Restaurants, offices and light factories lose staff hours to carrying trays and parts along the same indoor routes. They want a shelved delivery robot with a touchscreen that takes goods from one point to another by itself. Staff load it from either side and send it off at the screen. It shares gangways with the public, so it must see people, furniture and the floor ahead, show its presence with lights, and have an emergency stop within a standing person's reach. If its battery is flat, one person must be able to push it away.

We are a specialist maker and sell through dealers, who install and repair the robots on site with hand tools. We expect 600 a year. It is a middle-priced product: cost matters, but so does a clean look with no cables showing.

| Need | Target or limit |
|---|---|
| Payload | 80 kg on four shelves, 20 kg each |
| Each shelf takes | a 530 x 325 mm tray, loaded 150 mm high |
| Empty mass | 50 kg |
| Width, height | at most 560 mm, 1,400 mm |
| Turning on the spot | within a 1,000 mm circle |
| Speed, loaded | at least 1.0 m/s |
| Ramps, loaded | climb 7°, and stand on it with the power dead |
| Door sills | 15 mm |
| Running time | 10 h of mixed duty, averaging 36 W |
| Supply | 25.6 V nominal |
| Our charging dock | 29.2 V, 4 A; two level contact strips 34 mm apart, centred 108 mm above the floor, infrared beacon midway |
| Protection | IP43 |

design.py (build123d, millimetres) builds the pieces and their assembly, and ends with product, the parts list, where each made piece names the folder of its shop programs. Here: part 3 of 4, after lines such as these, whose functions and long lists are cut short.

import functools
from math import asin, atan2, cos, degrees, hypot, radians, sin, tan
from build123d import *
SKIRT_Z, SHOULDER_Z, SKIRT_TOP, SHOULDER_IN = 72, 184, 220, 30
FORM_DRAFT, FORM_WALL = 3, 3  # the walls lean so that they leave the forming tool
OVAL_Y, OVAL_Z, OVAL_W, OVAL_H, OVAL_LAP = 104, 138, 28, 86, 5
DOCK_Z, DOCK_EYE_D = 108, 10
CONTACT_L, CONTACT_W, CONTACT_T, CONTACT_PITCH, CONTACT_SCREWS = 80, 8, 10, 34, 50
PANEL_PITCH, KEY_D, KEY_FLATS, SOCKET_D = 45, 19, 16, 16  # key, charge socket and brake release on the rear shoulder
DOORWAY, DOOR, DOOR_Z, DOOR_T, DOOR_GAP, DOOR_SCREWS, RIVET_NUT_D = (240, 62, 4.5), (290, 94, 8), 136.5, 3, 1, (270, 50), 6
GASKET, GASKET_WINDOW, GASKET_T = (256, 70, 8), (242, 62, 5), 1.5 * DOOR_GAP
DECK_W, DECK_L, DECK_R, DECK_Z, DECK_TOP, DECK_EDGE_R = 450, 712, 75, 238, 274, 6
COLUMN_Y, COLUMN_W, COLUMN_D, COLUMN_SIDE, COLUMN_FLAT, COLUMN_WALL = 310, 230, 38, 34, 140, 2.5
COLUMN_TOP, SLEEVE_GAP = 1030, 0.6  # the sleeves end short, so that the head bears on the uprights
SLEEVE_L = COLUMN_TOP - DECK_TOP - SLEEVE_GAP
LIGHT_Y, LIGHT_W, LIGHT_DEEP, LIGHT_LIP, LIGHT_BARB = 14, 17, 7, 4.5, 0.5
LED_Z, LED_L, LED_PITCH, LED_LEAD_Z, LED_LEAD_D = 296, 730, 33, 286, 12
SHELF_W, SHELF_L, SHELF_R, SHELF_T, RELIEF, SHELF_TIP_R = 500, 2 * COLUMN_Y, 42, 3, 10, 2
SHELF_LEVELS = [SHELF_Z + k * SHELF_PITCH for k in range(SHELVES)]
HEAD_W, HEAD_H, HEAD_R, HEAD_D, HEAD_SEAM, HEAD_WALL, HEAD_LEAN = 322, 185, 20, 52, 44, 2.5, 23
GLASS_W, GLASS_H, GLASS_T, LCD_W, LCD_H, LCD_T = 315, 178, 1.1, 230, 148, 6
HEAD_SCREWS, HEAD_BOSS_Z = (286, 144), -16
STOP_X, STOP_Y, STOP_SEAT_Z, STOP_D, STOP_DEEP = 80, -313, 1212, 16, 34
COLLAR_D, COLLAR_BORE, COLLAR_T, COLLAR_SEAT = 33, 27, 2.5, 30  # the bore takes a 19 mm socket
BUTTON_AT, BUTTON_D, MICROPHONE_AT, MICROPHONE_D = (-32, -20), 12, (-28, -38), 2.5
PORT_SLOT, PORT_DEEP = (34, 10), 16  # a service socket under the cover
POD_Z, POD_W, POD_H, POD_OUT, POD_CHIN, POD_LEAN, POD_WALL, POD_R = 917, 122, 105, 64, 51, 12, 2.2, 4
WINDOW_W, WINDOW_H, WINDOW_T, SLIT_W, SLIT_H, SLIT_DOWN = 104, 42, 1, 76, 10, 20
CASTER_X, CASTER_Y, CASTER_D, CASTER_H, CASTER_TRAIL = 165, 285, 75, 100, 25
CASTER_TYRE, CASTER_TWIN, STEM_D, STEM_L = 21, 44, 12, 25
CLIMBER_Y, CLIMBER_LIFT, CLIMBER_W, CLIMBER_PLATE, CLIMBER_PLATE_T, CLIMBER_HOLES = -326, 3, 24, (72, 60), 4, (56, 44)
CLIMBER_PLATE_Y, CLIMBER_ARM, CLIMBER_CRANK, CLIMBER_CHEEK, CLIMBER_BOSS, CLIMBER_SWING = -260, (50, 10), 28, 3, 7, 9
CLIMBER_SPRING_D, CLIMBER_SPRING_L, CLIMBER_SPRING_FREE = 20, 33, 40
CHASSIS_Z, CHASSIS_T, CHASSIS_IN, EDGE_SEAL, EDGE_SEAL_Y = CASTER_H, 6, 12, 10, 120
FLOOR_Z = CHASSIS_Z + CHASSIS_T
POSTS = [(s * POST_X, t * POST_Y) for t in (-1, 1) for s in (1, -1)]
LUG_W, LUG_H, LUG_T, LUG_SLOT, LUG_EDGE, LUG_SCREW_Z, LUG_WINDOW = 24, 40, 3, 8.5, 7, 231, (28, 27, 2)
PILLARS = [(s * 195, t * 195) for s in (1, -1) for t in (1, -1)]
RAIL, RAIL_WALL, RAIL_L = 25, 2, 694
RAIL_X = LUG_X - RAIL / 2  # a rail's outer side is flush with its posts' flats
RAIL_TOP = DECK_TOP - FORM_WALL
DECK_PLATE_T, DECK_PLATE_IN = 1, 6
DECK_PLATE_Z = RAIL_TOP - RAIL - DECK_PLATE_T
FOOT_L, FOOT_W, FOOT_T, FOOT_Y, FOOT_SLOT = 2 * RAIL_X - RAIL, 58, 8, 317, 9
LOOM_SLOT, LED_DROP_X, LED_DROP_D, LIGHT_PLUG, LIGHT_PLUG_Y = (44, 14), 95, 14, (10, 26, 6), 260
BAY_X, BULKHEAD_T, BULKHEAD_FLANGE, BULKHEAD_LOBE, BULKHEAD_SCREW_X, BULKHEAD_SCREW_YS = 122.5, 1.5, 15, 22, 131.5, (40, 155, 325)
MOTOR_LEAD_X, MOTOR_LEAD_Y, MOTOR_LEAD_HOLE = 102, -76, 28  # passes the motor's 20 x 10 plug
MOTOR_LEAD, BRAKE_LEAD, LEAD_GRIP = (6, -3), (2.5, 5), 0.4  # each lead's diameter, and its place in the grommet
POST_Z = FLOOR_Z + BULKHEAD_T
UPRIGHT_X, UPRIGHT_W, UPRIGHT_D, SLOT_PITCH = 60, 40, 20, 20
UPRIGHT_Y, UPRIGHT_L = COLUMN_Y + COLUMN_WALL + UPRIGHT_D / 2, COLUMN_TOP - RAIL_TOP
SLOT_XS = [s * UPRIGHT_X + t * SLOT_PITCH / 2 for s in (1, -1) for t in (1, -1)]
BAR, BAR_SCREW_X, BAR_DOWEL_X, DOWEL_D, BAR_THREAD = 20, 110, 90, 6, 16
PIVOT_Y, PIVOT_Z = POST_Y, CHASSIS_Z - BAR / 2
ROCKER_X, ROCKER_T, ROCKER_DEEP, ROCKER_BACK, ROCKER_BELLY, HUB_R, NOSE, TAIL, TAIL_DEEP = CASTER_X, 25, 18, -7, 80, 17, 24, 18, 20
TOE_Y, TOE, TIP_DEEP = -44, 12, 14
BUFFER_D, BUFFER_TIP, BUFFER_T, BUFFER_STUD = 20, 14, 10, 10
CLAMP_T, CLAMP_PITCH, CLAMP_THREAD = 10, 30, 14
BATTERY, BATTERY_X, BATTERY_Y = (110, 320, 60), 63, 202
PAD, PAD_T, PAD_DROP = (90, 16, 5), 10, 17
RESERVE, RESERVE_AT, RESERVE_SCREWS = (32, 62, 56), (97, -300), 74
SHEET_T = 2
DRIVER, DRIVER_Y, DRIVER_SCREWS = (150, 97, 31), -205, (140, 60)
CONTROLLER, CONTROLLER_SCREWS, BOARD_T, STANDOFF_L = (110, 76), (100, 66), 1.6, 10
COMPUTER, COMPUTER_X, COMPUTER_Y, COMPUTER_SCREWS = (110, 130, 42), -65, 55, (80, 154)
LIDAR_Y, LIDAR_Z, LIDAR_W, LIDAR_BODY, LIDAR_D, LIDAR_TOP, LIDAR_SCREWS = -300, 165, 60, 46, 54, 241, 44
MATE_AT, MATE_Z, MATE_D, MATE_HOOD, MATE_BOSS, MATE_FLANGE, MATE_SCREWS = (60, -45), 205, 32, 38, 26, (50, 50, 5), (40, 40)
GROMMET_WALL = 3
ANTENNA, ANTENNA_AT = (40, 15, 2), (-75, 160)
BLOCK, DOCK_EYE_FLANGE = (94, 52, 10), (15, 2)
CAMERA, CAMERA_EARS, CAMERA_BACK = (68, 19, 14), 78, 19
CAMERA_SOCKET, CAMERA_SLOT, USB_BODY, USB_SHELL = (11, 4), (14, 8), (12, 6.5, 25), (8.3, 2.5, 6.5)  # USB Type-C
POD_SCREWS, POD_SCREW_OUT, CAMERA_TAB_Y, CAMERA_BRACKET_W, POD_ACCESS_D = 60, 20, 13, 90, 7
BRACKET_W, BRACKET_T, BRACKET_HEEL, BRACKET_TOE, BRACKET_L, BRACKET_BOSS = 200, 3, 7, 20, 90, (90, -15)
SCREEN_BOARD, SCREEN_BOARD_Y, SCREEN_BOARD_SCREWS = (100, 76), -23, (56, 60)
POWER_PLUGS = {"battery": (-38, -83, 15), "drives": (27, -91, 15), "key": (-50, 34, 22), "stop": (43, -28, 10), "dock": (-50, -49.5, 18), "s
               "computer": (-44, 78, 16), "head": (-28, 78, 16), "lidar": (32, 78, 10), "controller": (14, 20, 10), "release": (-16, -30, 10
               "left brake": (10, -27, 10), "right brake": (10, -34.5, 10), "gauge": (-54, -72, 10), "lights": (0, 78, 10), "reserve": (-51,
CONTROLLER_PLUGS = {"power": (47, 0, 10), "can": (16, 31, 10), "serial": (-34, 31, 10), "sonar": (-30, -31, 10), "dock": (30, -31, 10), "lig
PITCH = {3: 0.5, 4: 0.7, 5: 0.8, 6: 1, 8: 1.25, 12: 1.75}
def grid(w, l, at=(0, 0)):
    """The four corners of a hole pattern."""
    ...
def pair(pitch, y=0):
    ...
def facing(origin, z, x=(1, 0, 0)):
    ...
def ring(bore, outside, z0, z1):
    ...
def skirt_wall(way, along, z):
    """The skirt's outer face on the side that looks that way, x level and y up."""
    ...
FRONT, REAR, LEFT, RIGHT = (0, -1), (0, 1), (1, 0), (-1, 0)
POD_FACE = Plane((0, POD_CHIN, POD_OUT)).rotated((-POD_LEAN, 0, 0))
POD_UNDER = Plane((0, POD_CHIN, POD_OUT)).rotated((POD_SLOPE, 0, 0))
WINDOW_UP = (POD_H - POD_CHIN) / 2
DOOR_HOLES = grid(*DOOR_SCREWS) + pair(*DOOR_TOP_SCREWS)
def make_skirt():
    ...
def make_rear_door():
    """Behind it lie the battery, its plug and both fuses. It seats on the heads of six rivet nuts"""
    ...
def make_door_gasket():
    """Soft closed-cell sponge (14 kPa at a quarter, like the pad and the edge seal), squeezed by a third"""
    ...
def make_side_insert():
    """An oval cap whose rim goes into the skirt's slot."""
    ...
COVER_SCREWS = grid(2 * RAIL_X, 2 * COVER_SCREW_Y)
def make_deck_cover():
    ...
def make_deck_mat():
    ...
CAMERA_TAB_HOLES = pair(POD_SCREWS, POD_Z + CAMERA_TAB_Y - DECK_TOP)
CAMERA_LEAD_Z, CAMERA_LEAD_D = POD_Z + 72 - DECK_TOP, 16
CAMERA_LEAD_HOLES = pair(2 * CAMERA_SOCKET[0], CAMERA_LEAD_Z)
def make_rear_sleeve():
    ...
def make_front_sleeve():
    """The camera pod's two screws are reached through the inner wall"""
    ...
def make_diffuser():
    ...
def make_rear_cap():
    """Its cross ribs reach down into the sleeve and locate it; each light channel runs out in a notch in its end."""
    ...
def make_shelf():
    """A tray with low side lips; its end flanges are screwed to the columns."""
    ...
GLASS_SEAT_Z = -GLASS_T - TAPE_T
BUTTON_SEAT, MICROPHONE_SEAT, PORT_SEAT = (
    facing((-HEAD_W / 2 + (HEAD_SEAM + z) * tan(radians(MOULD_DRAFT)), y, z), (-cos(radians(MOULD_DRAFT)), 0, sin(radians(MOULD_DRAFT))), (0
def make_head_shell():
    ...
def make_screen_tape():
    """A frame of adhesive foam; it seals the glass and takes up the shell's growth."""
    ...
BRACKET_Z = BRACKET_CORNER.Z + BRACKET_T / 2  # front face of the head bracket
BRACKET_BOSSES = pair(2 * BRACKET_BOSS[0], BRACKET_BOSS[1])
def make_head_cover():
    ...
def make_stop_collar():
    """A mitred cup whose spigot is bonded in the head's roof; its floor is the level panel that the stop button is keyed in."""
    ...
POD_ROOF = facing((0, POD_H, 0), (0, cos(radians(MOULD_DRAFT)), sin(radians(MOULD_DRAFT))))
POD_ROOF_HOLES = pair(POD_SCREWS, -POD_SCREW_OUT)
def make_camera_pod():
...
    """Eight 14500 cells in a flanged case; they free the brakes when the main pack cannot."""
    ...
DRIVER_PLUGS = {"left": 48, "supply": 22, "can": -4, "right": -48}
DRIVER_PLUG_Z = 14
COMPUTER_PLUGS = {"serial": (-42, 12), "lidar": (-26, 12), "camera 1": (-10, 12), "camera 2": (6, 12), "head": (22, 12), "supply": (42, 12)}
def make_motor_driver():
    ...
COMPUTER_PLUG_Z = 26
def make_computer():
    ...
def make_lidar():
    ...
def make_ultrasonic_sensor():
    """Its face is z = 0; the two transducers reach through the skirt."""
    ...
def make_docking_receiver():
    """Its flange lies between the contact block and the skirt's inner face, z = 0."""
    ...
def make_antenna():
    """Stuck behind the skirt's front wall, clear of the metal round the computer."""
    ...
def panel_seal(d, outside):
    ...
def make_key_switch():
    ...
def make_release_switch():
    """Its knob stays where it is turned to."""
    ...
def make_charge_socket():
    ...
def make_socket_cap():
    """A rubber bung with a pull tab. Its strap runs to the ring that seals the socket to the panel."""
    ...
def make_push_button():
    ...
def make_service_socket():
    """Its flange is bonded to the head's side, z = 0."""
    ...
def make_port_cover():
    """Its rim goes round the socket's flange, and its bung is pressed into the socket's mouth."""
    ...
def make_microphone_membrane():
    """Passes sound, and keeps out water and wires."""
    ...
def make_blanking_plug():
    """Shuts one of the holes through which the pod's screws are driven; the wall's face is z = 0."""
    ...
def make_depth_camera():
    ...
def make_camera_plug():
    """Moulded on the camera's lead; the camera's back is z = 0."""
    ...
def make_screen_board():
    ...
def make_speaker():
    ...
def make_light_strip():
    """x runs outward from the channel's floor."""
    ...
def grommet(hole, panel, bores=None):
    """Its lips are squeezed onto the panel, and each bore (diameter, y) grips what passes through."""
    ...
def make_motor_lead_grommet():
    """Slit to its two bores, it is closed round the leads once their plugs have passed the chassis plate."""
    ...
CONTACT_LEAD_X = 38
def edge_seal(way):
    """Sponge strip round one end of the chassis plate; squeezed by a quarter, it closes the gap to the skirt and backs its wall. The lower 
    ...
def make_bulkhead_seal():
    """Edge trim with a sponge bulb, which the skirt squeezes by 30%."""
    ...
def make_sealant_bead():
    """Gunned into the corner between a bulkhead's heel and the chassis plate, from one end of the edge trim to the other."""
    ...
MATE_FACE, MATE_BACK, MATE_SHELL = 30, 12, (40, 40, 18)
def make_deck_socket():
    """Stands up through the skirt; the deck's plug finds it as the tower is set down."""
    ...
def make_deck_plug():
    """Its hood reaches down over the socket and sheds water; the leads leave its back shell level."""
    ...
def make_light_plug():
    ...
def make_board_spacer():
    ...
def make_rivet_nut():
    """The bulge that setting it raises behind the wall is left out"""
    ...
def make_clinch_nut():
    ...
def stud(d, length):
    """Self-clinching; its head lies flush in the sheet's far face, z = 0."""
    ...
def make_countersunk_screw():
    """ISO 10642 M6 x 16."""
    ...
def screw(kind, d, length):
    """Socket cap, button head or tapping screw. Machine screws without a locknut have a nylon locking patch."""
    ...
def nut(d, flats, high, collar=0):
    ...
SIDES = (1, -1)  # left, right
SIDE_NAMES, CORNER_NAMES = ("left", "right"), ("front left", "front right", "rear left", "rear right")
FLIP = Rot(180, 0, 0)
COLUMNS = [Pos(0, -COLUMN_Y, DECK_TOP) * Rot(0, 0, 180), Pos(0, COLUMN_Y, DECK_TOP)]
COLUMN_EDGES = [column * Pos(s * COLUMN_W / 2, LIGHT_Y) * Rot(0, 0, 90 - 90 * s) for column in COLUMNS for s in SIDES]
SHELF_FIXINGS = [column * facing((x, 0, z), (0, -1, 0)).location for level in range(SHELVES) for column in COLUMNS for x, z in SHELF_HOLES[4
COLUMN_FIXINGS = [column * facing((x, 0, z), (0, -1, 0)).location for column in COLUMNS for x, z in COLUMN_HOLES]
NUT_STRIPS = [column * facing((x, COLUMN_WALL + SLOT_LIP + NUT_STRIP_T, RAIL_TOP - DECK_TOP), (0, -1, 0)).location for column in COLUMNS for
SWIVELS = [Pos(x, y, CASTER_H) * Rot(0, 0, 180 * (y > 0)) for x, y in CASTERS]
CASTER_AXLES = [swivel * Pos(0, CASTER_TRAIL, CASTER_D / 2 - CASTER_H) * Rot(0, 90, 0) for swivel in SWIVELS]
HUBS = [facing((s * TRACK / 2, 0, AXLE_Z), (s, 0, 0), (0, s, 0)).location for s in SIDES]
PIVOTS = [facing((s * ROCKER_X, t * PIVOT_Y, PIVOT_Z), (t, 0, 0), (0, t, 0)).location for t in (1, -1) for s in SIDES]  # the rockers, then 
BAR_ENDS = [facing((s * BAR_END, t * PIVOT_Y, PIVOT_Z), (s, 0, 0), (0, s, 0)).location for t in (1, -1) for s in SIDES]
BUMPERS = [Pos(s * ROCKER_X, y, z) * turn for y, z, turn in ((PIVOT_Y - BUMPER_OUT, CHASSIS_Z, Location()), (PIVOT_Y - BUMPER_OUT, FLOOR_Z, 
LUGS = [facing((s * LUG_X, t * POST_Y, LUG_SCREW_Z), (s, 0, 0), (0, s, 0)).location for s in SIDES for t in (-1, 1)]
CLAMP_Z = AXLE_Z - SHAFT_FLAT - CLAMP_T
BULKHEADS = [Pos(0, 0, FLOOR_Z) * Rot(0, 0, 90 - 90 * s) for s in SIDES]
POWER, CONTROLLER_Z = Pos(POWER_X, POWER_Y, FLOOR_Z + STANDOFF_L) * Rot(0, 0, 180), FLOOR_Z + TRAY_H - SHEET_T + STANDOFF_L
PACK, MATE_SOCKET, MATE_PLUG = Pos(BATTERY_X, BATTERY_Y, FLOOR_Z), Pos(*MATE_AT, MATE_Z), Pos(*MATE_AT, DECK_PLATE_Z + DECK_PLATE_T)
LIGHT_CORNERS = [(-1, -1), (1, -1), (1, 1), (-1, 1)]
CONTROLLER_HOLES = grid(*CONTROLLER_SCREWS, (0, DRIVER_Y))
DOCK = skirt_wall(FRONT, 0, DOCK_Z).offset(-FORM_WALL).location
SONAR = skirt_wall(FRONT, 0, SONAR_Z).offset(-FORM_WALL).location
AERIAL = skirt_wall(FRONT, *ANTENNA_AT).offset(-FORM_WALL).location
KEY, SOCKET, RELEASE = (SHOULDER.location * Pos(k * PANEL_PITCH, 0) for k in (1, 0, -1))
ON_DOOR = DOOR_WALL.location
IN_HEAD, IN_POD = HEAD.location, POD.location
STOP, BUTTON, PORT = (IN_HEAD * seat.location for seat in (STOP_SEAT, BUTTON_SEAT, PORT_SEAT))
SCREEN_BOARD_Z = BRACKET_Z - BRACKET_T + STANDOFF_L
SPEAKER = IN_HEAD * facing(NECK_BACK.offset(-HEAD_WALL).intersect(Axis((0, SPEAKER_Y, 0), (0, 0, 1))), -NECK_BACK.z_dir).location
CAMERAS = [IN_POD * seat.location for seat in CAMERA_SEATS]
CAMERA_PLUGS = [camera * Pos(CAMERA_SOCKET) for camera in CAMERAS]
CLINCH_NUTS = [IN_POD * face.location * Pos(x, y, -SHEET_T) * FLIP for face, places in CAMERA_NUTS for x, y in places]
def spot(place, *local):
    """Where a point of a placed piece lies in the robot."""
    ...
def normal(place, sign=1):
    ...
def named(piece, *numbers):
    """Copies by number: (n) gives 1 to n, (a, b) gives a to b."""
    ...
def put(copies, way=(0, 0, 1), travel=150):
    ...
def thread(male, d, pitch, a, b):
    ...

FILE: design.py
def cable(d, colour, *corners, first="frame"):
    """A lead along straight runs, with bends of 3.2 diameters' radius where they meet."""
    points, through = [Vector(*p) for p in corners], []
    ways = [(b - a).normalized() for a, b in zip(points, points[1:])]
    for at, before, after in zip(points[1:], ways, ways[1:]):
        setback = max(3.2 * d * tan(radians(before.get_angle(after)) / 2), 1)
        through += [(at - before * setback, before), (at + after * setback, after)]
    through = [(points[0], ways[0]), *through, (points[-1], ways[-1])]
    return {"d": d, "finish": f"{colour} rubber", "through": [[first if k == 0 else "frame", [round(v, 2) for v in p], [round(v, 3) for v in way]] for k, (p, way) in enumerate(through)]}


def power_plug(name, z=None, aside=0):
    x, y, high = POWER_PLUGS[name]
    *at, top = spot(POWER, x, y + aside, BOARD_T + high)
    return *at, z or top


def controller_plug(name, z=None):
    x, y, high = CONTROLLER_PLUGS[name]
    return x, DRIVER_Y + y, z or CONTROLLER_Z + BOARD_T + high


def driver_plug(name, out=0):
    return DRIVER_PLUGS[name], DRIVER_Y + DRIVER[1] / 2 + 6 + out, FLOOR_Z + DRIVER_PLUG_Z


def computer_plug(name, out=0, z=None):
    return COMPUTER_X + COMPUTER_PLUGS[name][0], COMPUTER_Y - COMPUTER[1] / 2 - 6 - out, z or FLOOR_Z + COMPUTER_PLUG_Z


def up(plug, name, z, **more):
    """Out of a plug on a board, and up to the height at which the lead runs."""
    return plug(name, **more), plug(name, z, **more)


def into_socket(x, y, z):
    """In under the socket's stand from the right, and up into the socket."""
    return (0, MATE_AT[1] + y, z), (MATE_AT[0] + x, MATE_AT[1] + y, z), spot(MATE_SOCKET, x, y, -MATE_BACK)


def out_of_hub(hub, s, aside, bore, top):
    """From the hollow shaft, in a slack loop for the rocker's swing, and up through the chassis plate's grommet."""
    x, _, z = spot(hub, 0, 0, SHAFT_END)
    near, low, y = 60 + 2 * aside, 77, MOTOR_LEAD_Y + bore
    return (x, -aside, z), (s * near, -aside, z), (s * near, y, low), (s * MOTOR_LEAD_X, y, low), (s * MOTOR_LEAD_X, y, top)


IN_DECK = 256  # the height at which the tower's leads run in the deck


def out_of_plug(x, way):
    return [(MATE_AT[0] + x, MATE_AT[1] + way * (MATE_SHELL[1] / 2 + out), IN_DECK) for out in (0, 30)]


def up_the_column(x, top):
    """From the deck's plug, along the deck and up between the front uprights."""
    return *out_of_plug(x, -1), (x, -200, IN_DECK), (x, -UPRIGHT_Y, IN_DECK), (x, -UPRIGHT_Y, top)

def base_harness():
    pack, gauge = (spot(PACK, *at) for at in BATTERY_LEADS.values())
    leads = [cable(7, "red", pack, power_plug("battery", pack[2]), power_plug("battery")),
             cable(3, "blue", gauge, power_plug("gauge", gauge[2]), power_plug("gauge")),
             cable(7, "red", *up(power_plug, "drives", 172), (-88, -72, 172), (DRIVER_PLUGS["supply"], -72, 140), driver_plug("supply", 44), driver_plug("supply"))]
    for s, side, hub in zip(SIDES, SIDE_NAMES, HUBS):
        leads += [cable(MOTOR_LEAD[0], "black", *out_of_hub(hub, s, -1.3, MOTOR_LEAD[1], 158), (s * MOTOR_LEAD_X, -124, 158), driver_plug(side, 26), driver_plug(side), first=f"{side} rocker"),
                  cable(BRAKE_LEAD[0], "grey", *out_of_hub(hub, s, 3, BRAKE_LEAD[1], 184), (s * MOTOR_LEAD_X, 22, 184), (-66 + 4 * s, 40, 184), *up(power_plug, f"{side} brake", 184)[::-1], first=f"{side} rocker")]
    leads += [
        cable(3, "blue", *up(controller_plug, "can", 192), (8, -133, 192), driver_plug("can", 18), driver_plug("can")),
        cable(6, "grey", *up(power_plug, "controller", 202), (-30, 100, 202), (-10, -120, 202), *up(controller_plug, "power", 202)[::-1]),
        cable(3, "grey", computer_plug("serial"), computer_plug("serial", 36), computer_plug("serial", 36, 196), *up(controller_plug, "serial", 196)[::-1]),
        cable(4, "red", *up(power_plug, "computer", 164), (-4, 140, 164), (-4, -36, 164), computer_plug("supply", 20, 156), computer_plug("supply", 20), computer_plug("supply")),
        cable(4, "black", computer_plug("lidar"), computer_plug("lidar", 36), computer_plug("lidar", 36, 205), (-66, -150, 205), (-66, -245, 205), (-8, -245, LIDAR_Z + 26), (-8, LIDAR_Y + 34, LIDAR_Z + 26)),
        cable(3, "red", *up(power_plug, "lidar", 210), (-20, -150, 210), (8, -235, 210), (8, -248, LIDAR_Z + 26), (8, LIDAR_Y + 34, LIDAR_Z + 26)),
        cable(2, "grey", computer_plug("serial", -6, FLOOR_Z + 12), computer_plug("serial", 30, FLOOR_Z + 12), (-112, -76, 124), (-112, -130, 140), (-92, -160, 145), (-92, -300, 160), spot(AERIAL, 0, 0, -20), spot(AERIAL, 0, 0, -ANTENNA[2])),
        cable(3, "black", *up(controller_plug, "sonar", 192), (-42, -262, 180), (-42, -325, 180), spot(SONAR, -22, 10, -24), spot(SONAR, -22, 10, -14)),
        cable(2.5, "black", *up(controller_plug, "dock", 190), (30, -260, 190), (30, -260, 135), (0, -330, 125), spot(DOCK, 0, 2, -BLOCK[2] - 14), spot(DOCK, 0, 2, -BLOCK[2]))]
    for name, place, d, deep in (("key", KEY, 4, 32), ("socket", SOCKET, 4, 20), ("release", RELEASE, 2.5, 32)):
        x, y, z = spot(place, 0, 0, -deep - 6)
        leads.append(cable(d, "red", *up(power_plug, name, z), *[(x, y - 24, z)] * (name != "key"), (x, y, z), spot(place, 0, 0, -deep)))
    leads += [cable(3, "red", spot(KEY, 0, 5, -32), spot(KEY, 0, 5, -44), spot(RELEASE, 0, 5, -44), spot(RELEASE, 0, 5, -32))]
    for colour, aside, z in (("red", 1.25, 193), ("black", -1.25, 195)):
        x, y = RESERVE_AT[0] + aside, RESERVE_AT[1]
        leads.append(cable(1.6, colour, (x, y, FLOOR_Z + RESERVE[2]), (x, y, z), (x, 60, z), *up(power_plug, "reserve", z, aside=aside)[::-1]))
    for k, (colour, y) in enumerate(zip(("red", "black"), CONTACT_YS)):  # ring terminals under the contacts' screws
        lane, low, out = -110 - 4 * k, 134 - 20 * k, -BLOCK[2] - 1.5
        leads.append(cable(2.5, colour, *up(power_plug, "dock", 190, aside=2 - 4 * k), (lane, 240, 190), (lane, -262, 190), (lane, -262, low), (CONTACT_LEAD_X, -262, low),
                           spot(DOCK, CONTACT_LEAD_X, low - DOCK_Z, out), *[spot(DOCK, CONTACT_LEAD_X, y, out)] * k, spot(DOCK, CONTACT_SCREWS / 2 + 3, y, out)))
    for name, d, colour, x, y in (("camera 1", 3.5, "black", -5, -8), ("camera 2", 3.5, "black", 0, -8), ("head", 4.5, "blue", 5, -8)):
        z = 140 + 2 * x
        leads.append(cable(d, colour, computer_plug(name), computer_plug(name, 37 - x), *into_socket(x, y, z)))
    for name, d, colour, x, y in (("head", 4, "red", -6, 6), ("stop", 4.5, "yellow", 0, 6), ("lights", 4, "white", 6, 6)):
        z = 170 - x
        leads.append(cable(d, colour, *up(power_plug, name, z), (-36 - x, 120, z), (-36 - x, MATE_AT[1] + y, z), *into_socket(x, y, z)[1:]))
    return leads + [cable(3, "white", *up(controller_plug, "lights", 192), (-47, -120, 192), (-47, MATE_AT[1] - 1, 160), *into_socket(0, -1, 160)[1:])]


def tower_harness():
    leads = []
    for x, plug in zip((-6, -11), CAMERA_PLUGS):
        end, bend = (spot(plug, 0, 0, -USB_BODY[2] - out) for out in (0, 6))
        across, _, z = bend
        leads.append(cable(3.5, "black", *up_the_column(x, 840), (x, -UPRIGHT_Y - 8, 870), (across, -UPRIGHT_Y - 8, 940), (across, -UPRIGHT_Y - 8, z), bend, end))
    card = IN_HEAD * Pos(0, SCREEN_BOARD_Y, SCREEN_BOARD_Z + BOARD_T)
    neck = lambda x, y: ((x, y - UPRIGHT_Y, 990), (x, y - UPRIGHT_Y, COLUMN_TOP + 18))
    leads += [
        cable(4.5, "blue", *up_the_column(-0.5, 880), (8, 2 - UPRIGHT_Y, 950), *neck(3, -2),
              spot(card, 70, -14, -27), spot(card, 70, -10, 6), spot(card, 50, -10, 6)),
        cable(4, "red", *up_the_column(5, 880), (14, 4 - UPRIGHT_Y, 950), *neck(1, 3.5),
              spot(card, 68, 2, -23), spot(card, 68, 12, 5), spot(card, 50, 12, 5)),
        cable(4.5, "yellow", *up_the_column(10, 880), (20, 6 - UPRIGHT_Y, 960), *neck(-3.5, 0)[:1], (-3.5, -UPRIGHT_Y, COLUMN_TOP + 30),
              spot(card, 56, 16, -18), spot(card, 58, 20, 9), spot(STOP, 0, 0, -STOP_DEEP - 18), spot(STOP, 0, 0, -STOP_DEEP)),
        cable(2, "black", spot(card, -50, -10, 3), spot(card, -70, -10, 3), spot(BUTTON, 0, 0, -45), spot(BUTTON, 0, 0, -20)),
        cable(3, "black", spot(card, -50, 16, 3), spot(card, -70, 16, 3), spot(PORT, 0, 0, -45), spot(PORT, 0, 0, -PORT_DEEP)),
        *[cable(1.2, colour, spot(card, -40 - d, 38, 3), spot(card, -40 - d, 62 + d, 3), spot(SPEAKER, -26, d, 9), spot(SPEAKER, -11, d, 9)) for colour, d in (("red", 1.5), ("black", -1.5))],
        cable(1, "white", spot(card, 0, 34, 4), spot(card, 0, 34, 20), spot(IN_HEAD, 0, 35, -22), spot(IN_HEAD, 0, 35, -GLASS_T - LCD_T - 3))]
    for s, t in LIGHT_CORNERS:  # each strip's plug passes the hole in its sleeve, is mated above the deck, and is pushed back through the foot plate
        x, y, z, edge = s * LED_DROP_X, t * (COLUMN_Y + LIGHT_Y), DECK_PLATE_Z + DECK_PLATE_T + LIGHT_PLUG[2] / 2, s * (COLUMN_W / 2 - LIGHT_DEEP + 0.9)
        near, far = (t * (LIGHT_PLUG_Y + k * LIGHT_PLUG[1] / 2) for k in (-1, 1))
        leads.append(cable(4, "white", *out_of_plug(14 * s, t), (x, near - t * 30, z), (x, near, z)))
        leads += [cable(1.4, colour, (x + k, far, z), (x + k, y + k, z), (x + k, y + k, LED_LEAD_Z), (edge, y + k, LED_LEAD_Z), (edge, y + k, LED_Z)) for colour, k in (("red", -2), ("green", 0), ("white", 2))]
    return leads


def bushes(k):
    return [put(f"Pivot bush-{2 * k - 1}", normal(PIVOTS[k - 1]), 20), put(f"Pivot bush-{2 * k}", normal(PIVOTS[k - 1], -1), 20)]


def rocker_module(k):
    """One side's rocker, drive wheel and rear caster, built on the bench."""
    below = (0, 0, -1)
    return {"group": f"{SIDE_NAMES[k - 1]} rear arm", "steps": [
        put(f"Rocker-{k}"), *bushes(k), put(hub_motor(k), (SIDES[k - 1], 0, 0), 60),
        put(f"Axle clamp-{k}", below, 20), put(named("Clamp screw", 2 * k - 1, 2 * k), below, 30), put(caster(k + 2), below, 30)]}


def lever_module(k):
    below = (0, 0, -1)
    return {"group": f"{SIDE_NAMES[k - 1]} front arm", "steps": [put(f"Caster lever-{k}"), *bushes(k + 2), put(f"Lever buffer-{k}", below, 20), put(caster(k), below, 30)]}


def axle_module(n, end):
    """A cross bar with the arm of each side."""
    return {"group": f"{end} axle", "steps": [
        put(f"Cross bar-{n}"), *[put(copy, (s, 0, 0), 40) for k, (s, side) in enumerate(zip(SIDES, SIDE_NAMES), 2 * n - 1) for copy in (f"@{side} {end} arm", f"Pivot washer-{k}", f"Pivot screw-{k}")]]}


def column_module(k, name, sleeve_copy):
    """Four screws hold sleeve, uprights and nut strips together before the column is stood up."""
    inward = (0, 3 - 2 * k, 0)
    return {"group": name, "steps": [
        put(sleeve_copy), put(named("Upright", 2 * k - 1, 2 * k), (0, 0, -1), 770), put(named("Nut strip", 4 * k - 3, 4 * k), (0, 0, -1), 630), put(named("Column screw", 4 * k - 3, 4 * k), inward, 20),
        *[put(f"Light strip-{n}", (LIGHT_CORNERS[n - 1][0], 0, 0), 20) for n in (2 * k - 1, 2 * k)]]}


def floor_screws(name):
    return [f"Floor screw-{FLOOR_SCREWS.index(at) + 1}" for at in FLOOR_HOLES[name]]


def caster(k):
    return [f"Caster stem-{k}", f"Caster fork-{k}", f"Caster wheels-{k}"]


def hub_fixed(k):
    return [f"Hub shaft-{k}", f"Hub stator-{k}", f"Hub encoder-{k}", f"Hub brake-{k}", *named("Hub windings", 2 * k - 1, 2 * k), *named("Hub bearing inner", 2 * k - 1, 2 * k)]


def hub_turning(k):
    return [f"Hub drum-{k}", f"Hub cover-{k}", f"Hub magnets-{k}", f"Hub brake disc-{k}", f"Tyre-{k}", *named("Hub bearing outer", 2 * k - 1, 2 * k)]


def hub_motor(k):
    return hub_fixed(k) + hub_turning(k)


if __name__ == "__main__":
    tyre, drum, hub_cover, magnets, shaft, stator = make_hub_tyre(), make_hub_drum(), make_hub_cover(), make_hub_magnets(), make_hub_shaft(), make_hub_stator()
    windings, encoder, inner, outer = make_hub_windings(), make_hub_encoder(), make_bearing_inner(), make_bearing_outer()
    brake, brake_disc, caster_stem, caster_fork, caster_wheels = make_hub_brake(), make_hub_brake_disc(), make_caster_stem(), make_caster_fork(), make_caster_wheels()
    post, pillar, rail, foot, upright, insert = make_deck_post(), make_skirt_pillar(), make_deck_rail(), make_foot_plate(), make_upright(), make_side_insert()
    rocker, clamp, bush, bumper, dowel, countersunk = make_rocker(), make_axle_clamp(), make_pivot_bush(), make_bumper(), make_dowel(), make_countersunk_screw()
    bulkhead, bulkhead_seal, lead_grommet, rivet_nut = make_bulkhead(), make_bulkhead_seal(), make_motor_lead_grommet(), make_rivet_nut()
    lever, buffer, cross_bar, lug, bead = make_caster_lever(), make_lever_buffer(), make_cross_bar(), make_deck_lug(), make_sealant_bead()
    camera_plug, blanking_plug, switch_seal = make_camera_plug(), make_blanking_plug(), panel_seal(KEY_D, KEY_D + 4)
    camera_grommet = grommet(CAMERA_LEAD_D, COLUMN_WALL, [(6, 0)])
    shelf, nut_strip, diffuser, strip, light_plug = make_shelf(), make_nut_strip(), make_diffuser(), make_light_strip(), make_light_plug()
    contact, camera, spacer, clinch_nut, push_button = make_charge_contact(), make_depth_camera(), make_neck_spacer(), make_clinch_nut(), make_push_button()
    locknut, standoff, board_spacer = nut(6, 10, 5.2, 1.8), ring(3, 4.2, 0, STANDOFF_L), make_board_spacer()
    wave_washer, end_washer, skirt_washer, deck_washer = ring(3.2, 7, 0, 0.5), ring(8.4, 24, 0, 2), ring(4.3, 12, 0, 1), ring(4.3, 9, 0, 0.8)

    assembly = Compound(children=[
        Pos(0, 0, CHASSIS_Z) * make_chassis_plate(),  # Chassis plate-1
        *[Pos(x, y, CASTER_H) * caster_stem for x, y in CASTERS],  # Caster stem
        *[place * caster_fork for place in SWIVELS],  # Caster fork
        *[place * caster_wheels for place in CASTER_AXLES],  # Caster wheels
        CLIMBER_PIVOT * make_climber_bracket(),  # Climbing caster bracket-1
        CLIMBER_PIVOT * make_climber_fork(),  # Climbing caster fork-1
        CLIMBER_PIVOT * facing((0, CLIMBER_SEATS[0], CLIMBER_CRANK), (0, 1, 0)).location * make_climber_spring(),  # Climbing caster spring-1
        Pos(CLIMBER_AXLE) * Rot(0, 90, 0) * make_climber_wheel(),  # Climbing caster wheel-1
        *[Pos(x, y, FLOOR_Z) * FLIP * stud(6, 18) for x, y in CLIMBER_STUDS],  # Climbing caster stud
        *[Pos(x, y, CASTER_H - CLIMBER_PLATE_T) * FLIP * locknut for x, y in CLIMBER_STUDS],  # Climbing caster nut
        *[Pos(x, y, POST_Z) * Rot(0, 0, 90) * post for x, y in POSTS],  # Deck post
        *[Pos(x, y, CHASSIS_Z - BAR) * FLIP * screw("ISO4762", 8, 45) for x, y in POSTS],  # Lower post screw
        *[Pos(x, y, FLOOR_Z) * pillar for x, y in PILLARS],  # Skirt pillar
        *[Pos(x, y, CHASSIS_Z) * FLIP * screw("ISO7380", 4, 16) for x, y in PILLARS],  # Pillar screw
        *[hub * shaft for hub in HUBS],  # Hub shaft
        *[hub * stator for hub in HUBS],  # Hub stator
        *[hub * turn * Pos(0, 0, 12) * windings for hub in HUBS for turn in (Location(), FLIP)],  # Hub windings
        *[hub * encoder for hub in HUBS],  # Hub encoder
        *[hub * brake for hub in HUBS],  # Hub brake
        *[hub * brake_disc for hub in HUBS],  # Hub brake disc
        *[hub * Pos(0, 0, z) * inner for hub in HUBS for z in HUB_BEARINGS],  # Hub bearing inner
        *[hub * Pos(0, 0, z) * outer for hub in HUBS for z in HUB_BEARINGS],  # Hub bearing outer
        *[hub * magnets for hub in HUBS],  # Hub magnets
        *[hub * drum for hub in HUBS],  # Hub drum
        *[hub * hub_cover for hub in HUBS],  # Hub cover
        *[hub * tyre for hub in HUBS],  # Tyre
        *[pivot * rocker for pivot in PIVOTS[:2]],  # Rocker
        *[pivot * lever for pivot in PIVOTS[2:]],  # Caster lever
        *[Pos(s * ROCKER_X, TOE_Y, PIVOT_Z + BUFFER_T) * buffer for s in SIDES],  # Lever buffer
        *[Pos(s * ROCKER_X, 0, CLAMP_Z) * Rot(0, 0, 90) * clamp for s in SIDES],  # Axle clamp
        *[Pos(s * ROCKER_X, y, CLAMP_Z) * FLIP * screw("ISO7380", 6, 20) for s in SIDES for y, _ in pair(CLAMP_PITCH)],  # Clamp screw
        *[pivot * turn * Pos(0, 0, ROCKER_T / 2) * bush for pivot in PIVOTS for turn in (Location(), FLIP)],  # Pivot bush
        *[facing((0, t * PIVOT_Y, PIVOT_Z), (1, 0, 0), (0, 1, 0)).location * cross_bar for t in (1, -1)],  # Cross bar
        *[end * end_washer for end in BAR_ENDS],  # Pivot washer
        *[end * Pos(0, 0, 2) * screw("ISO7380", 8, 16) for end in BAR_ENDS],  # Pivot screw
        *[Pos(x, y, FLOOR_Z - 16.5) * dowel for x, y in BAR_DOWELS],  # Dowel
        *[Pos(x, y, FLOOR_Z - (BAR_SINK - 13.44) / 2) * countersunk for x, y in BAR_SCREWS],  # Bar screw
        *[place * bumper for place in BUMPERS],  # Rocker bumper
        *[place * bulkhead for place in BULKHEADS],  # Bulkhead
        *[place * bulkhead_seal for place in BULKHEADS],  # Bulkhead seal
        *[place * bead for place in BULKHEADS],  # Sealant bead
        *[Pos(x, y, CHASSIS_Z) * lead_grommet for x, y in MOTOR_LEAD_HOLES],  # Motor lead grommet
        Pos(0, 0, FLOOR_Z) * edge_seal(-1),  # Front edge seal-1
        Pos(0, 0, FLOOR_Z) * edge_seal(1),  # Rear edge seal-1
        PACK * make_battery(),  # Battery-1
        PACK * make_battery_guard(),  # Battery guard-1
        Pos(*RESERVE_AT, FLOOR_Z) * make_reserve_battery(),  # Reserve battery-1
        Pos(0, DRIVER_Y, FLOOR_Z) * make_motor_driver(),  # Motor driver-1
        Pos(COMPUTER_X, COMPUTER_Y, FLOOR_Z) * make_computer(),  # Computer-1
        Pos(0, DRIVER_Y, FLOOR_Z) * make_electronics_tray(),  # Electronics tray-1
        Pos(0, LIDAR_Y, FLOOR_Z) * make_lidar_stand(),  # Lidar stand-1
        Pos(*MATE_AT, FLOOR_Z) * Rot(0, 0, 90) * make_socket_stand(),  # Socket stand-1
        *[Pos(x, y, POST_Z if abs(x) > BAY_X else FLOOR_Z + SHEET_T) * screw("ISO7380", 4, 8) for x, y in FLOOR_SCREWS],  # Floor screw
        MATE_SOCKET * make_deck_socket(),  # Deck socket-1
        MATE_PLUG * make_deck_plug(),  # Deck plug-1
        *[place * Pos(x, y, -t) * FLIP * screw("ISO7380", 3, 6) for place, t in ((MATE_SOCKET, SHEET_T), (MATE_PLUG, DECK_PLATE_T)) for x, y in grid(*MATE_SCREWS)],  # Flange screw
        Pos(0, LIDAR_Y, LIDAR_Z) * make_lidar(),  # Lidar-1
        *[Pos(x, y, LIDAR_Z - SHEET_T) * FLIP * screw("ISO7380", 3, 6) for x, y in grid(LIDAR_SCREWS, LIDAR_SCREWS, (0, LIDAR_Y))],  # Lidar screw
        *[Pos(x, y, FLOOR_Z) * board_spacer for x, y in POWER_HOLES],  # Board spacer
        *[Pos(x, y, CONTROLLER_Z - STANDOFF_L) * standoff for x, y in CONTROLLER_HOLES],  # Standoff
        *[IN_HEAD * Pos(x, y, SCREEN_BOARD_Z - STANDOFF_L) * standoff for x, y in SCREEN_BOARD_HOLES],  # Standoff
        POWER * make_power_board(),  # Power board-1
        Pos(0, DRIVER_Y, CONTROLLER_Z) * make_controller_board(),  # Controller board-1
        *[POWER * Pos(x, y, BOARD_T) * screw("ISO7380", 3, 6) for x, y in POWER_BOARD_HOLES],  # Board screw
        *[Pos(x, y, CONTROLLER_Z + BOARD_T) * screw("ISO7380", 3, 6) for x, y in CONTROLLER_HOLES],  # Board screw
        *[IN_HEAD * Pos(x, y, SCREEN_BOARD_Z + BOARD_T) * screw("ISO7380", 3, 6) for x, y in SCREEN_BOARD_HOLES],  # Board screw
        make_skirt(),  # Skirt-1
        *[Pos(x, y, SKIRT_TOP) * skirt_washer for x, y in PILLARS],  # Skirt washer
        *[Pos(x, y, SKIRT_TOP + 1) * screw("ISO7380", 4, 10) for x, y in PILLARS],  # Skirt screw
        *[ON_DOOR * Pos(x, y) * rivet_nut for x, y in DOOR_HOLES],  # Rivet nut
        ON_DOOR * Pos(0, 0, DOOR_GAP) * make_rear_door(),  # Rear door-1
        ON_DOOR * Pos(0, 0, DOOR_GAP - GASKET_T) * make_door_gasket(),  # Door gasket-1
        ON_DOOR * Pos(-BATTERY_X, -PAD_DROP, DOOR_GAP - PAD_T) * make_battery_pad(),  # Battery pad-1
        *[ON_DOOR * Pos(x, y, DOOR_GAP + DOOR_T) * screw("ISO7380", 4, 10) for x, y in DOOR_HOLES],  # Door screw
        *[skirt_wall(way, s * OVAL_Y, OVAL_Z).location * insert for way in (LEFT, RIGHT) for s in SIDES],  # Side insert
        SONAR * make_ultrasonic_sensor(),  # Ultrasonic sensor-1
        AERIAL * make_antenna(),  # Antenna-1
        DOCK * make_contact_block(),  # Contact block-1
        *[DOCK * Pos(0, y, -CONTACT_SUNK) * contact for y in CONTACT_YS],  # Charge contact
        *[DOCK * Pos(x, y, -BLOCK[2]) * FLIP * wave_washer for x, y in grid(CONTACT_SCREWS, CONTACT_PITCH)],  # Contact washer
        *[DOCK * Pos(x, y, -BLOCK[2] - 0.5) * FLIP * screw("ISO4762", 3, 10) for x, y in grid(CONTACT_SCREWS, CONTACT_PITCH)],  # Contact screw
        DOCK * make_docking_receiver(),  # Docking receiver-1
        KEY * make_key_switch(),  # Key switch-1
        RELEASE * make_release_switch(),  # Brake release switch-1
        *[place * switch_seal for place in (KEY, RELEASE)],  # Switch seal
        *[place * Pos(0, 0, -FORM_WALL) * FLIP * nut(KEY_D, 22, 3) for place in (KEY, RELEASE)],  # Key switch nut
        SOCKET * make_charge_socket(),  # Charge socket-1
        SOCKET * make_socket_cap(),  # Socket cap-1
        SOCKET * Pos(0, 0, -FORM_WALL) * FLIP * nut(SOCKET_D, 19, 3),  # Panel nut-1
        Pos(0, LIDAR_Y, SKIRT_TOP - FORM_WALL) * grommet(LIDAR_D + 2 * GROMMET_WALL, FORM_WALL),  # Lidar grommet-1
        Pos(*MATE_AT, SKIRT_TOP - FORM_WALL) * grommet(MATE_D + 2 * GROMMET_WALL, FORM_WALL),  # Socket grommet-1
        Pos(0, 0, DECK_PLATE_Z) * make_deck_plate(),  # Deck plate-1
        *[Rot(0, 0, turn) * Pos(RAIL_X, 0, RAIL_TOP - RAIL / 2) * rail for turn in (0, 180)],  # Deck rail
        *[Rot(0, 0, turn) * Pos(0, FOOT_Y, RAIL_TOP - FOOT_T) * foot for turn in (180, 0)],  # Foot plate
        *[place * lug for place in LUGS],  # Deck lug
        *[place * Pos(0, 0, LUG_T) * screw("ISO7380", 6, 16) for place in LUGS],  # Upper post screw
        make_deck_cover(),  # Deck cover-1
        *[Pos(x, y, DECK_TOP) * deck_washer for x, y in COVER_SCREWS],  # Deck washer
        *[Pos(x, y, DECK_TOP + 0.8) * screw("ISO7380", 4, 10) for x, y in COVER_SCREWS],  # Deck screw
        *[Pos(s * LED_DROP_X, t * LIGHT_PLUG_Y, DECK_PLATE_Z + DECK_PLATE_T) * light_plug for s, t in LIGHT_CORNERS],  # Light plug
        Pos(0, 0, DECK_TOP) * make_deck_mat(),  # Deck mat-1
        *[Pos(s * UPRIGHT_X, t * UPRIGHT_Y, RAIL_TOP) * upright for t in (-1, 1) for s in SIDES],  # Upright
        *[Pos(x, t * UPRIGHT_Y, RAIL_TOP - FOOT_T) * FLIP * screw("ISO7380", 6, 20) for t in (-1, 1) for x in SLOT_XS],  # Upright screw
        COLUMNS[0] * make_front_sleeve(),  # Front column sleeve-1
        COLUMNS[1] * make_rear_sleeve(),  # Rear column sleeve-1
        *[edge * Pos(-LIGHT_DEEP, 0, LED_Z - DECK_TOP) * strip for edge in COLUMN_EDGES],  # Light strip
        *[edge * diffuser for edge in COLUMN_EDGES],  # Diffuser
        COLUMNS[1] * Pos(0, 0, SLEEVE_L) * make_rear_cap(),  # Rear cap-1
        *[Pos(0, 0, z) * shelf for z in SHELF_LEVELS],  # Shelf
        *[place * nut_strip for place in NUT_STRIPS],  # Nut strip
        *[place * screw("ISO7380", 5, 8) for place in COLUMN_FIXINGS],  # Column screw

        *[place * Pos(0, 0, SHELF_T) * screw("ISO7380", 5, 10) for place in SHELF_FIXINGS],  # Shelf screw
        IN_POD * make_camera_bracket(),  # Camera bracket-1
        *[place * clinch_nut for place in CLINCH_NUTS],  # Clinch nut
        *[IN_POD * Pos(x, y, -COLUMN_WALL) * FLIP * screw("ISO7380", 3, 6) for x, y in pair(POD_SCREWS, CAMERA_TAB_Y)],  # Camera bracket screw
        *[place * camera for place in CAMERAS],  # Depth camera
        *[place * camera_plug for place in CAMERA_PLUGS],  # Camera plug
        *[COLUMNS[0] * facing((x, COLUMN_D, z), (0, -1, 0)).location * camera_grommet for x, z in CAMERA_LEAD_HOLES],  # Camera lead grommet
        *[COLUMNS[0] * facing((x, 0, z), (0, -1, 0)).location * blanking_plug for x, z in CAMERA_TAB_HOLES],  # Blanking plug
        *[place * Pos(x, y, 2) * screw("ISO7380", 3, 6) for place in CAMERAS for x, y in pair(CAMERA_EARS)],  # Camera screw
        IN_POD * make_camera_pod(),  # Camera pod-1
        IN_POD * POD_FACE.location * Pos(0, WINDOW_UP, 0.2 - WINDOW_T) * make_front_window(),  # Front window-1
        IN_POD * POD_UNDER.location * Pos(0, -SLIT_DOWN, -POD_WALL - WINDOW_T) * make_floor_window(),  # Floor window-1
        *[IN_POD * POD_ROOF.location * Pos(x, y) * screw("ISO7380", 3, 6) for x, y in POD_ROOF_HOLES],  # Pod screw
        IN_HEAD * make_head_cover(),  # Head cover-1
        IN_HEAD * make_head_bracket(),  # Head bracket-1
        *[IN_HEAD * Pos(x, y, BRACKET_Z) * screw("TAPPING", 2.9, 9.5) for x, y in BRACKET_BOSSES],  # Head bracket screw
        *[Pos(x, -UPRIGHT_Y, COLUMN_TOP) * spacer for x in SLOT_XS],  # Neck spacer
        *[Pos(x, -UPRIGHT_Y, COLUMN_TOP + HEAD_WALL + BRACKET_T) * screw("ISO7380", 6, 16) for x in SLOT_XS],  # Neck screw
        IN_HEAD * Pos(0, SCREEN_BOARD_Y, SCREEN_BOARD_Z) * make_screen_board(),  # Screen board-1
        SPEAKER * make_speaker(),  # Speaker-1
        IN_HEAD * make_head_shell(),  # Head shell-1
        IN_HEAD * Pos(0, 0, GLASS_SEAT_Z) * make_screen_tape(),  # Screen tape-1
        IN_HEAD * Pos(0, 0, -GLASS_T) * make_touchscreen(),  # Touchscreen-1
        *[IN_HEAD * Pos(x, y, HEAD_BOSS_Z - HEAD_WALL) * FLIP * screw("TAPPING", 2.9, 13) for x, y in grid(*HEAD_SCREWS)],  # Head screw
        STOP * make_stop_button(),  # Emergency stop button-1
        STOP * panel_seal(STOP_D, 21),  # Stop button seal-1
        STOP * FLIP * make_stop_collar(),  # Stop collar-1
        STOP * Pos(0, 0, -COLLAR_T) * FLIP * nut(STOP_D, 19, 3),  # Panel nut-2
        BUTTON * push_button,  # Power button-1
        BUTTON * Pos(0, 0, -HEAD_WALL) * FLIP * nut(BUTTON_D, 14, 2),  # Button nut-1
        BUTTON * panel_seal(BUTTON_D, BUTTON_D + 3),  # Power button seal-1
        PORT * make_service_socket(),  # Service socket-1
        PORT * make_port_cover(),  # Port cover-1
        IN_HEAD * MICROPHONE_SEAT.location * Pos(0, 0, -HEAD_WALL) * FLIP * make_microphone_membrane(),  # Microphone membrane-1
    ])

    WHITE, STEEL, ALUMINIUM, SHEET, LIGHT_SHEET = "#e4e4e2 plastic", "mild steel S235", "aluminium 6061-T6", "steel DC01", "aluminium 5052-H32"
    WHITE_PAINT, FRAME_PAINT, BLACK = "#e4e4e2 paint", "#2b2d30 paint", "black plastic"
    HUB_MOTOR = "6.5 inch brushless hub servo motor 24 V 200 W, direct drive, with Hall sensors, 4096 count encoder and spring-applied brake 12 N m, 24 V 12 W"
    CASTER = "twin-wheel swivel caster 75 mm, stem M12 x 25, ball bearings, 80 kg"
    CLIMBER = f"shock-absorbing rigid caster 75 mm, ball bearing, 100 kg, polyurethane spring {CLIMBER_SPRING_D} x {CLIMBER_SPRING_FREE} preloaded to 60 kg"
    DEPTH_CAMERA, CHARGE_SOCKET = "infrared depth camera module, USB 5 V 1.5 W, with its USB-C lead", "GX16 charge socket, 3 pins, 7 A, with tethered rubber sealing cap"
    SERVICE_SOCKET = "oval USB-C panel socket with lead and tethered rubber cover"
    Z, BELOW, AHEAD, BEHIND = (0, 0, 1), (0, 0, -1), (0, -1, 0), (0, 1, 0)
    FACE, BACK = normal(IN_HEAD), normal(IN_HEAD, -1)
    FLANGE_THREADS = [thread(False, 3, PITCH[3], (x, y, 0), (x, y, MATE_FLANGE[2])) for x, y in grid(*MATE_SCREWS)]

    def made(name, material, finish, **more):
        return {name: {"folder": name.lower().replace(" ", "_"), "material": material, "finish": finish, **more}}

    def unit(name, bought, finish, grams, **more):
        return {name: {"bought": bought, "finish": finish, "grams": grams, **more}}

    def fine(male, d, pitch, z0, z1):
        return [thread(male, d, pitch, (0, 0, z0), (0, 0, z1))]

    product = {
        "name": "Four-shelf indoor delivery robot with touchscreen",
        "yearly": 600,
        "pieces": {
            **made("Chassis plate", ALUMINIUM, "aluminium"), **made("Deck post", ALUMINIUM, "aluminium"), **made("Skirt pillar", ALUMINIUM, "aluminium"),
            **made("Deck plate", SHEET, FRAME_PAINT), **made("Deck rail", STEEL, FRAME_PAINT), **made("Foot plate", STEEL, FRAME_PAINT), **made("Deck lug", STEEL, FRAME_PAINT),
            **made("Rocker", ALUMINIUM, "aluminium"), **made("Caster lever", ALUMINIUM, "aluminium"), **made("Axle clamp", STEEL, "zinc steel"), **made("Cross bar", "steel C45", "zinc steel"),
            **made("Bulkhead", LIGHT_SHEET, "aluminium"), **made("Socket stand", LIGHT_SHEET, "aluminium"), **made("Nut strip", "steel C45", "zinc steel"),
            **made("Battery guard", LIGHT_SHEET, "aluminium"), **made("Battery pad", "foam", "dark grey foam"),
            **made("Rear door", LIGHT_SHEET, WHITE_PAINT), **made("Door gasket", "foam", "dark grey foam"),
            **made("Electronics tray", SHEET, "zinc steel"), **made("Lidar stand", SHEET, "zinc steel"),
            **made("Power board", "FR4", "green plastic"), **made("Controller board", "FR4", "green plastic"),
            **made("Skirt", "ABS", WHITE), **made("Side insert", "ABS", "#55575a plastic"), **made("Deck cover", "ABS", WHITE), **made("Deck mat", "rubber EPDM", "black rubber"),
            **made("Contact block", "ABS", WHITE), **made("Charge contact", "brass C360", "nickel"),
            **made("Upright", "aluminium 6063-T6", "aluminium"), **made("Front column sleeve", "aluminium 6063-T6", WHITE_PAINT), **made("Rear column sleeve", "aluminium 6063-T6", WHITE_PAINT),
            **made("Diffuser", "PC", "#b4e4f5 plastic"), **made("Rear cap", "ABS", WHITE), **made("Shelf", LIGHT_SHEET, "#d8d8d6 paint"),
            **made("Camera bracket", SHEET, "zinc steel"), **made("Camera pod", "PC-ABS", WHITE),
            **made("Front window", "acrylic", BLACK), **made("Floor window", "acrylic", BLACK),  # black acrylic that passes infrared
            **made("Head cover", "PC-ABS", WHITE), **made("Head shell", "PC-ABS", WHITE), **made("Head bracket", SHEET, "zinc steel"), **made("Stop collar", "ABS", WHITE),
            **made("Neck spacer", SHEET, "zinc steel"), **made("Screen tape", "foam", "black foam"),
            **unit("Hub shaft", HUB_MOTOR, "steel", 120), **unit("Hub stator", HUB_MOTOR, "steel", 900), **unit("Hub windings", HUB_MOTOR, "copper", 90),
            **unit("Hub encoder", HUB_MOTOR, "green plastic", 10), **unit("Hub bearing inner", HUB_MOTOR, "steel", 14), **unit("Hub bearing outer", HUB_MOTOR, "steel", 25),
            **unit("Hub magnets", HUB_MOTOR, "nickel", 380), **unit("Hub drum", HUB_MOTOR, "black paint", 350), **unit("Hub cover", HUB_MOTOR, "black paint", 160),
            **unit("Tyre", HUB_MOTOR, "black rubber", 360), **unit("Hub brake", HUB_MOTOR, "steel", 550), **unit("Hub brake disc", HUB_MOTOR, "blackened steel", 50),
            **unit("Caster stem", CASTER, "blackened steel", 115, threads=fine(True, STEM_D, PITCH[STEM_D], STEM_L, 0)), **unit("Caster fork", CASTER, BLACK, 130), **unit("Caster wheels", CASTER, BLACK, 210),
            **unit("Climbing caster bracket", CLIMBER, "blackened steel", 300), **unit("Climbing caster fork", CLIMBER, "blackened steel", 100),
            **unit("Climbing caster spring", CLIMBER, "black rubber", 14, material="rubber"), **unit("Climbing caster wheel", CLIMBER, BLACK, 110),
            **unit("Pivot bush", "flanged sintered bronze bush 16 x 20 x 12", "bronze", 11, material="sintered bronze"),
            **unit("Battery", "LiFePO4 battery pack 25.6 V 15 Ah with 30 A BMS protection, thermistor and RS485 charge gauge, IP66", "#24508f plastic", 3400),
            **unit("Reserve battery", "LiFePO4 battery pack 25.6 V 0.6 Ah with 2 A BMS protection and thermistor", "#24508f plastic", 190),
            **unit("Lever buffer", "rubber buffer 20 x 10 with stud M6 x 10, 70 Shore A", "black rubber", 9, material="rubber", threads=fine(True, 6, PITCH[6], BUFFER_STUD, 0)),
            **unit("Motor driver", "two-channel hub servo motor driver 24 V 2 x 15 A, CAN", "black paint", 430),
            **unit("Computer", "fanless navigation computer 12 V 12 W with Wi-Fi", "aluminium", 620),
            **unit("Antenna", "self-adhesive Wi-Fi antenna 2.4 and 5 GHz, with coaxial lead", BLACK, 4),
            **unit("Lidar", "2D lidar scanner 905 nm 25 m, 5 V 2 W, IP65", BLACK, 190, threads=[thread(False, 3, 0.5, (x, y, 0), (x, y, 6)) for x, y in grid(LIDAR_SCREWS, LIDAR_SCREWS)]),
            **unit("Ultrasonic sensor", "ultrasonic range sensor, twin transducer, RS485, 5 V", BLACK, 25), **unit("Docking receiver", "infrared docking receiver 5 V", "#8a8a8c plastic", 4),
            **unit("Depth camera", DEPTH_CAMERA, BLACK, 35), **unit("Camera plug", DEPTH_CAMERA, BLACK, 3),
            **unit("Touchscreen", "10.1 inch touchscreen display with bonded cover glass, 3 W", "#050506 plastic", 380, material="glass"),
            **unit("Screen board", "Android display computer board 12 V 4 W with amplifier and microphone", "green plastic", 80), **unit("Speaker", "speaker 40 mm 4 ohm 3 W, waterproof film cone", BLACK, 25),
            **unit("Light strip", "addressable LED strip 12 V 4 W, 22 pixels of 15 mA, self-adhesive", "#3aa8ff plastic", 12),
            **unit("Emergency stop button", "emergency stop switch 16 mm, latching mushroom, 2 NC, 3 A, IP65", "#b3121b plastic", 25, threads=fine(True, STOP_D, 1, 0, -12)),
            **unit("Key switch", "key switch 19 mm with two flats, 24 V 5 A, IP65", "chrome", 35, threads=fine(True, KEY_D, 1, 0, -12)),
            **unit("Charge socket", CHARGE_SOCKET, "chrome", 15, threads=fine(True, SOCKET_D, 1, 0, -12)), **unit("Socket cap", CHARGE_SOCKET, "grey rubber", 2, material="rubber"),
            **unit("Power button", "push button switch 12 mm, 1 A, IP65", WHITE, 6, threads=fine(True, BUTTON_D, 0.75, 0, -12)),
            **unit("Service socket", SERVICE_SOCKET, BLACK, 6), **unit("Port cover", SERVICE_SOCKET, "#cfcfcd rubber", 1, material="rubber"),
            **unit("Brake release switch", "latching rotary selector switch 19 mm with two flats, 1 NO + 1 NC, 24 V 5 A, IP65", BLACK, 30, threads=fine(True, KEY_D, 1, 0, -12)),
            **unit("Switch seal", "EPDM sealing washer 19 x 23 x 1.5", "black rubber", 0.2, material="rubber"),
            **unit("Stop button seal", "EPDM sealing washer 16 x 21 x 1.5", "black rubber", 0.2, material="rubber"),
            **unit("Power button seal", "EPDM sealing washer 12 x 15 x 1.5", "black rubber", 0.1, material="rubber"),
            **unit("Microphone membrane", "self-adhesive ePTFE acoustic vent 7 mm, IP67", WHITE, 0.1),
            **unit("Blanking plug", "rubber blanking plug for a 7 mm hole", "white rubber", 0.3, material="rubber"),
            **unit("Sealant bead", "polyurethane sealant, bead 710 long", "grey rubber", 6, material="rubber"),
            **unit("Panel nut", "panel nut M16x1", "nickel", 3, threads=fine(False, STOP_D, 1, 0, 3)),
            **unit("Key switch nut", "panel nut M19x1", "nickel", 4, threads=fine(False, KEY_D, 1, 0, 3)),
            **unit("Button nut", "panel nut M12x0.75", "nickel", 1, threads=fine(False, BUTTON_D, 0.75, 0, 2)),
            **unit("Deck socket", "blind-mate docking socket, 32 contacts 5 A, shielded pairs for USB and Ethernet", BLACK, 60, threads=FLANGE_THREADS),
            **unit("Deck plug", "blind-mate docking plug, 32 contacts 5 A, keyed, floats 1.5 mm", BLACK, 70, threads=FLANGE_THREADS),
            **unit("Light plug", "JST SM wire-to-wire connector pair, 3 pins, 3 A", BLACK, 1.5),
            **unit("Lidar grommet", "rubber grommet 53 x 60, 3 mm panel", "black rubber", 6, material="rubber"),
            **unit("Socket grommet", "rubber grommet 31 x 38, 3 mm panel", "black rubber", 4, material="rubber"),
            **unit("Camera lead grommet", "split rubber grommet 6 x 16, 2.5 mm panel", "black rubber", 1, material="rubber"),
            **unit("Motor lead grommet", "split rubber sealing grommet for a 28 mm hole, 6 mm panel, for leads of 6 and 2.5 mm", "black rubber", 7, material="rubber"),
            **unit("Bulkhead seal", "self-adhesive push-on EPDM edge trim with sponge bulb, for 1.5 mm sheet, 880 long", "black rubber", 35, material="foam"),
            **unit("Front edge seal", "self-adhesive EPDM sponge strip 10 x 10, 920 long", "black foam", 15, material="foam"),
            **unit("Rear edge seal", "self-adhesive EPDM sponge strip 10 x 10, 905 long", "black foam", 15, material="foam"),
            **unit("Board spacer", "hexagon spacer M3 x 10, male and female", "nickel", 2, threads=fine(True, 3, PITCH[3], 0, -5) + fine(False, 3, PITCH[3], STANDOFF_L, 2)),
            **unit("Rivet nut", "knurled rivet nut M4, flat head, 3 mm grip", "zinc steel", 2, threads=fine(False, 4, PITCH[4], DOOR_GAP, -9)),
            **unit("Pivot washer", "large washer ISO 7093 8.4 x 24 x 2", "zinc steel", 6), **unit("Skirt washer", "large washer ISO 7093 4.3 x 12 x 1", "zinc steel", 0.8),
            "Shelf screw": {"bought": "ISO7380 M5x10", "finish": "blackened steel"},
            **{name: {"bought": size} for size, names in {
                "ISO7380 M3x6": ("Lidar screw", "Board screw", "Camera bracket screw", "Camera screw", "Pod screw", "Flange screw"), "ISO4762 M3x10": ("Contact screw",),
                "ISO7380 M4x8": ("Floor screw",), "ISO7380 M4x10": ("Skirt screw", "Deck screw", "Door screw"), "ISO7380 M4x16": ("Pillar screw",), "ISO7380 M5x8": ("Column screw",),
                "ISO7380 M6x16": ("Neck screw", "Upper post screw"), "ISO7380 M6x20": ("Clamp screw", "Upright screw"), "ISO10642 M6x16": ("Bar screw",), "ISO7380 M8x16": ("Pivot screw",),
                "ISO4762 M8x45": ("Lower post screw",),
                "TAPPING 2.9x9.5": ("Head bracket screw",), "TAPPING 2.9x13": ("Head screw",), "ISO2338 6x16": ("Dowel",), "FOOT 20x5": ("Rocker bumper",),
                "ISO7040 M6": ("Climbing caster nut",), "ISO7089 M4": ("Deck washer",), "DIN137 M3": ("Contact washer",),
                "STUD M6x18": ("Climbing caster stud",), "CLINCH M3": ("Clinch nut",), "STANDOFF M3x10": ("Standoff",)}.items() for name in names}},
        "bodies": {
            "frame": ["Chassis plate-1"],
            **{f"{side} rocker": [f"Rocker-{k}", f"Axle clamp-{k}", f"Caster stem-{k + 2}", *named("Clamp screw", 2 * k - 1, 2 * k), *named("Pivot bush", 2 * k - 1, 2 * k), *hub_fixed(k)]
               for k, side in enumerate(SIDE_NAMES, 1)},
            **{f"{side} lever": [f"Caster lever-{k}", f"Lever buffer-{k}", f"Caster stem-{k}", *named("Pivot bush", 2 * k + 3, 2 * k + 4)] for k, side in enumerate(SIDE_NAMES, 1)},
            **{f"{side} wheel": hub_turning(k) for k, side in enumerate(SIDE_NAMES, 1)},
            **{f"{corner} fork": [f"Caster fork-{k}"] for k, corner in enumerate(CORNER_NAMES, 1)},
            **{f"{corner} caster": [f"Caster wheels-{k}"] for k, corner in enumerate(CORNER_NAMES, 1)},
            "climbing fork": ["Climbing caster fork-1"], "climbing wheel": ["Climbing caster wheel-1"]},
        "joins": [
            *[[f"Deck rail-{k}", other, "weld"] for k in (1, 2) for other in ("Deck plate-1", *named("Foot plate", 2), *named("Deck lug", 2 * k - 1, 2 * k))],  # MIG, stitched along the plate
            *[[copy, owner, "press"] for k, owner in enumerate(named("Rocker", 2) + named("Caster lever", 2), 1) for copy in named("Pivot bush", 2 * k - 1, 2 * k)],
            *[[f"Dowel-{k + 1}", f"Cross bar-{k % 2 + 1}", "press"] for k in range(4)], *[[copy, "Front column sleeve-1", "press"] for copy in named("Blanking plug", 2)], ["Port cover-1", "Service socket-1", "press"],
            *[[f"Sealant bead-{k}", other, "glue"] for k in (1, 2) for other in (f"Bulkhead-{k}", "Chassis plate-1")], *[[copy, "Head shell-1", "glue"] for copy in ("Microphone membrane-1", "Service socket-1")],
            *[[f"Standoff-{k + 1}", ("Electronics tray-1", "Head bracket-1")[k // 4], "press"] for k in range(8)],
            *[[copy, "Chassis plate-1", "press"] for copy in named("Climbing caster stud", 4)], *[[copy, "Camera bracket-1", "press"] for copy in named("Clinch nut", 8)],
            *[[copy, "Chassis plate-1", "glue"] for copy in (*named("Rocker bumper", 6), "Front edge seal-1", "Rear edge seal-1")],
            *[[f"Bulkhead seal-{k}", f"Bulkhead-{k}", "glue"] for k in (1, 2)], *[[copy, "Skirt-1", "crimp"] for copy in named("Rivet nut", len(DOOR_HOLES))],
            *[[copy, "Skirt-1", "glue"] for copy in (*named("Side insert", 4), "Contact block-1", "Ultrasonic sensor-1", "Antenna-1")],
            ["Docking receiver-1", "Contact block-1", "glue"], ["Deck mat-1", "Deck cover-1", "glue"], ["Battery pad-1", "Rear door-1", "glue"], ["Door gasket-1", "Rear door-1", "glue"],
            *[[f"{piece}-{k}", ("Front column sleeve-1", "Rear column sleeve-1")[k > 2], how] for piece, how in (("Light strip", "glue"), ("Diffuser", "snap")) for k in range(1, 5)],
            ["Rear cap-1", "Rear column sleeve-1", "glue"], ["Front window-1", "Camera pod-1", "glue"], ["Floor window-1", "Camera pod-1", "glue"],
            ["Screen tape-1", "Head shell-1", "glue"], ["Touchscreen-1", "Screen tape-1", "glue"], ["Speaker-1", "Head cover-1", "glue"], ["Stop collar-1", "Head shell-1", "glue"]],
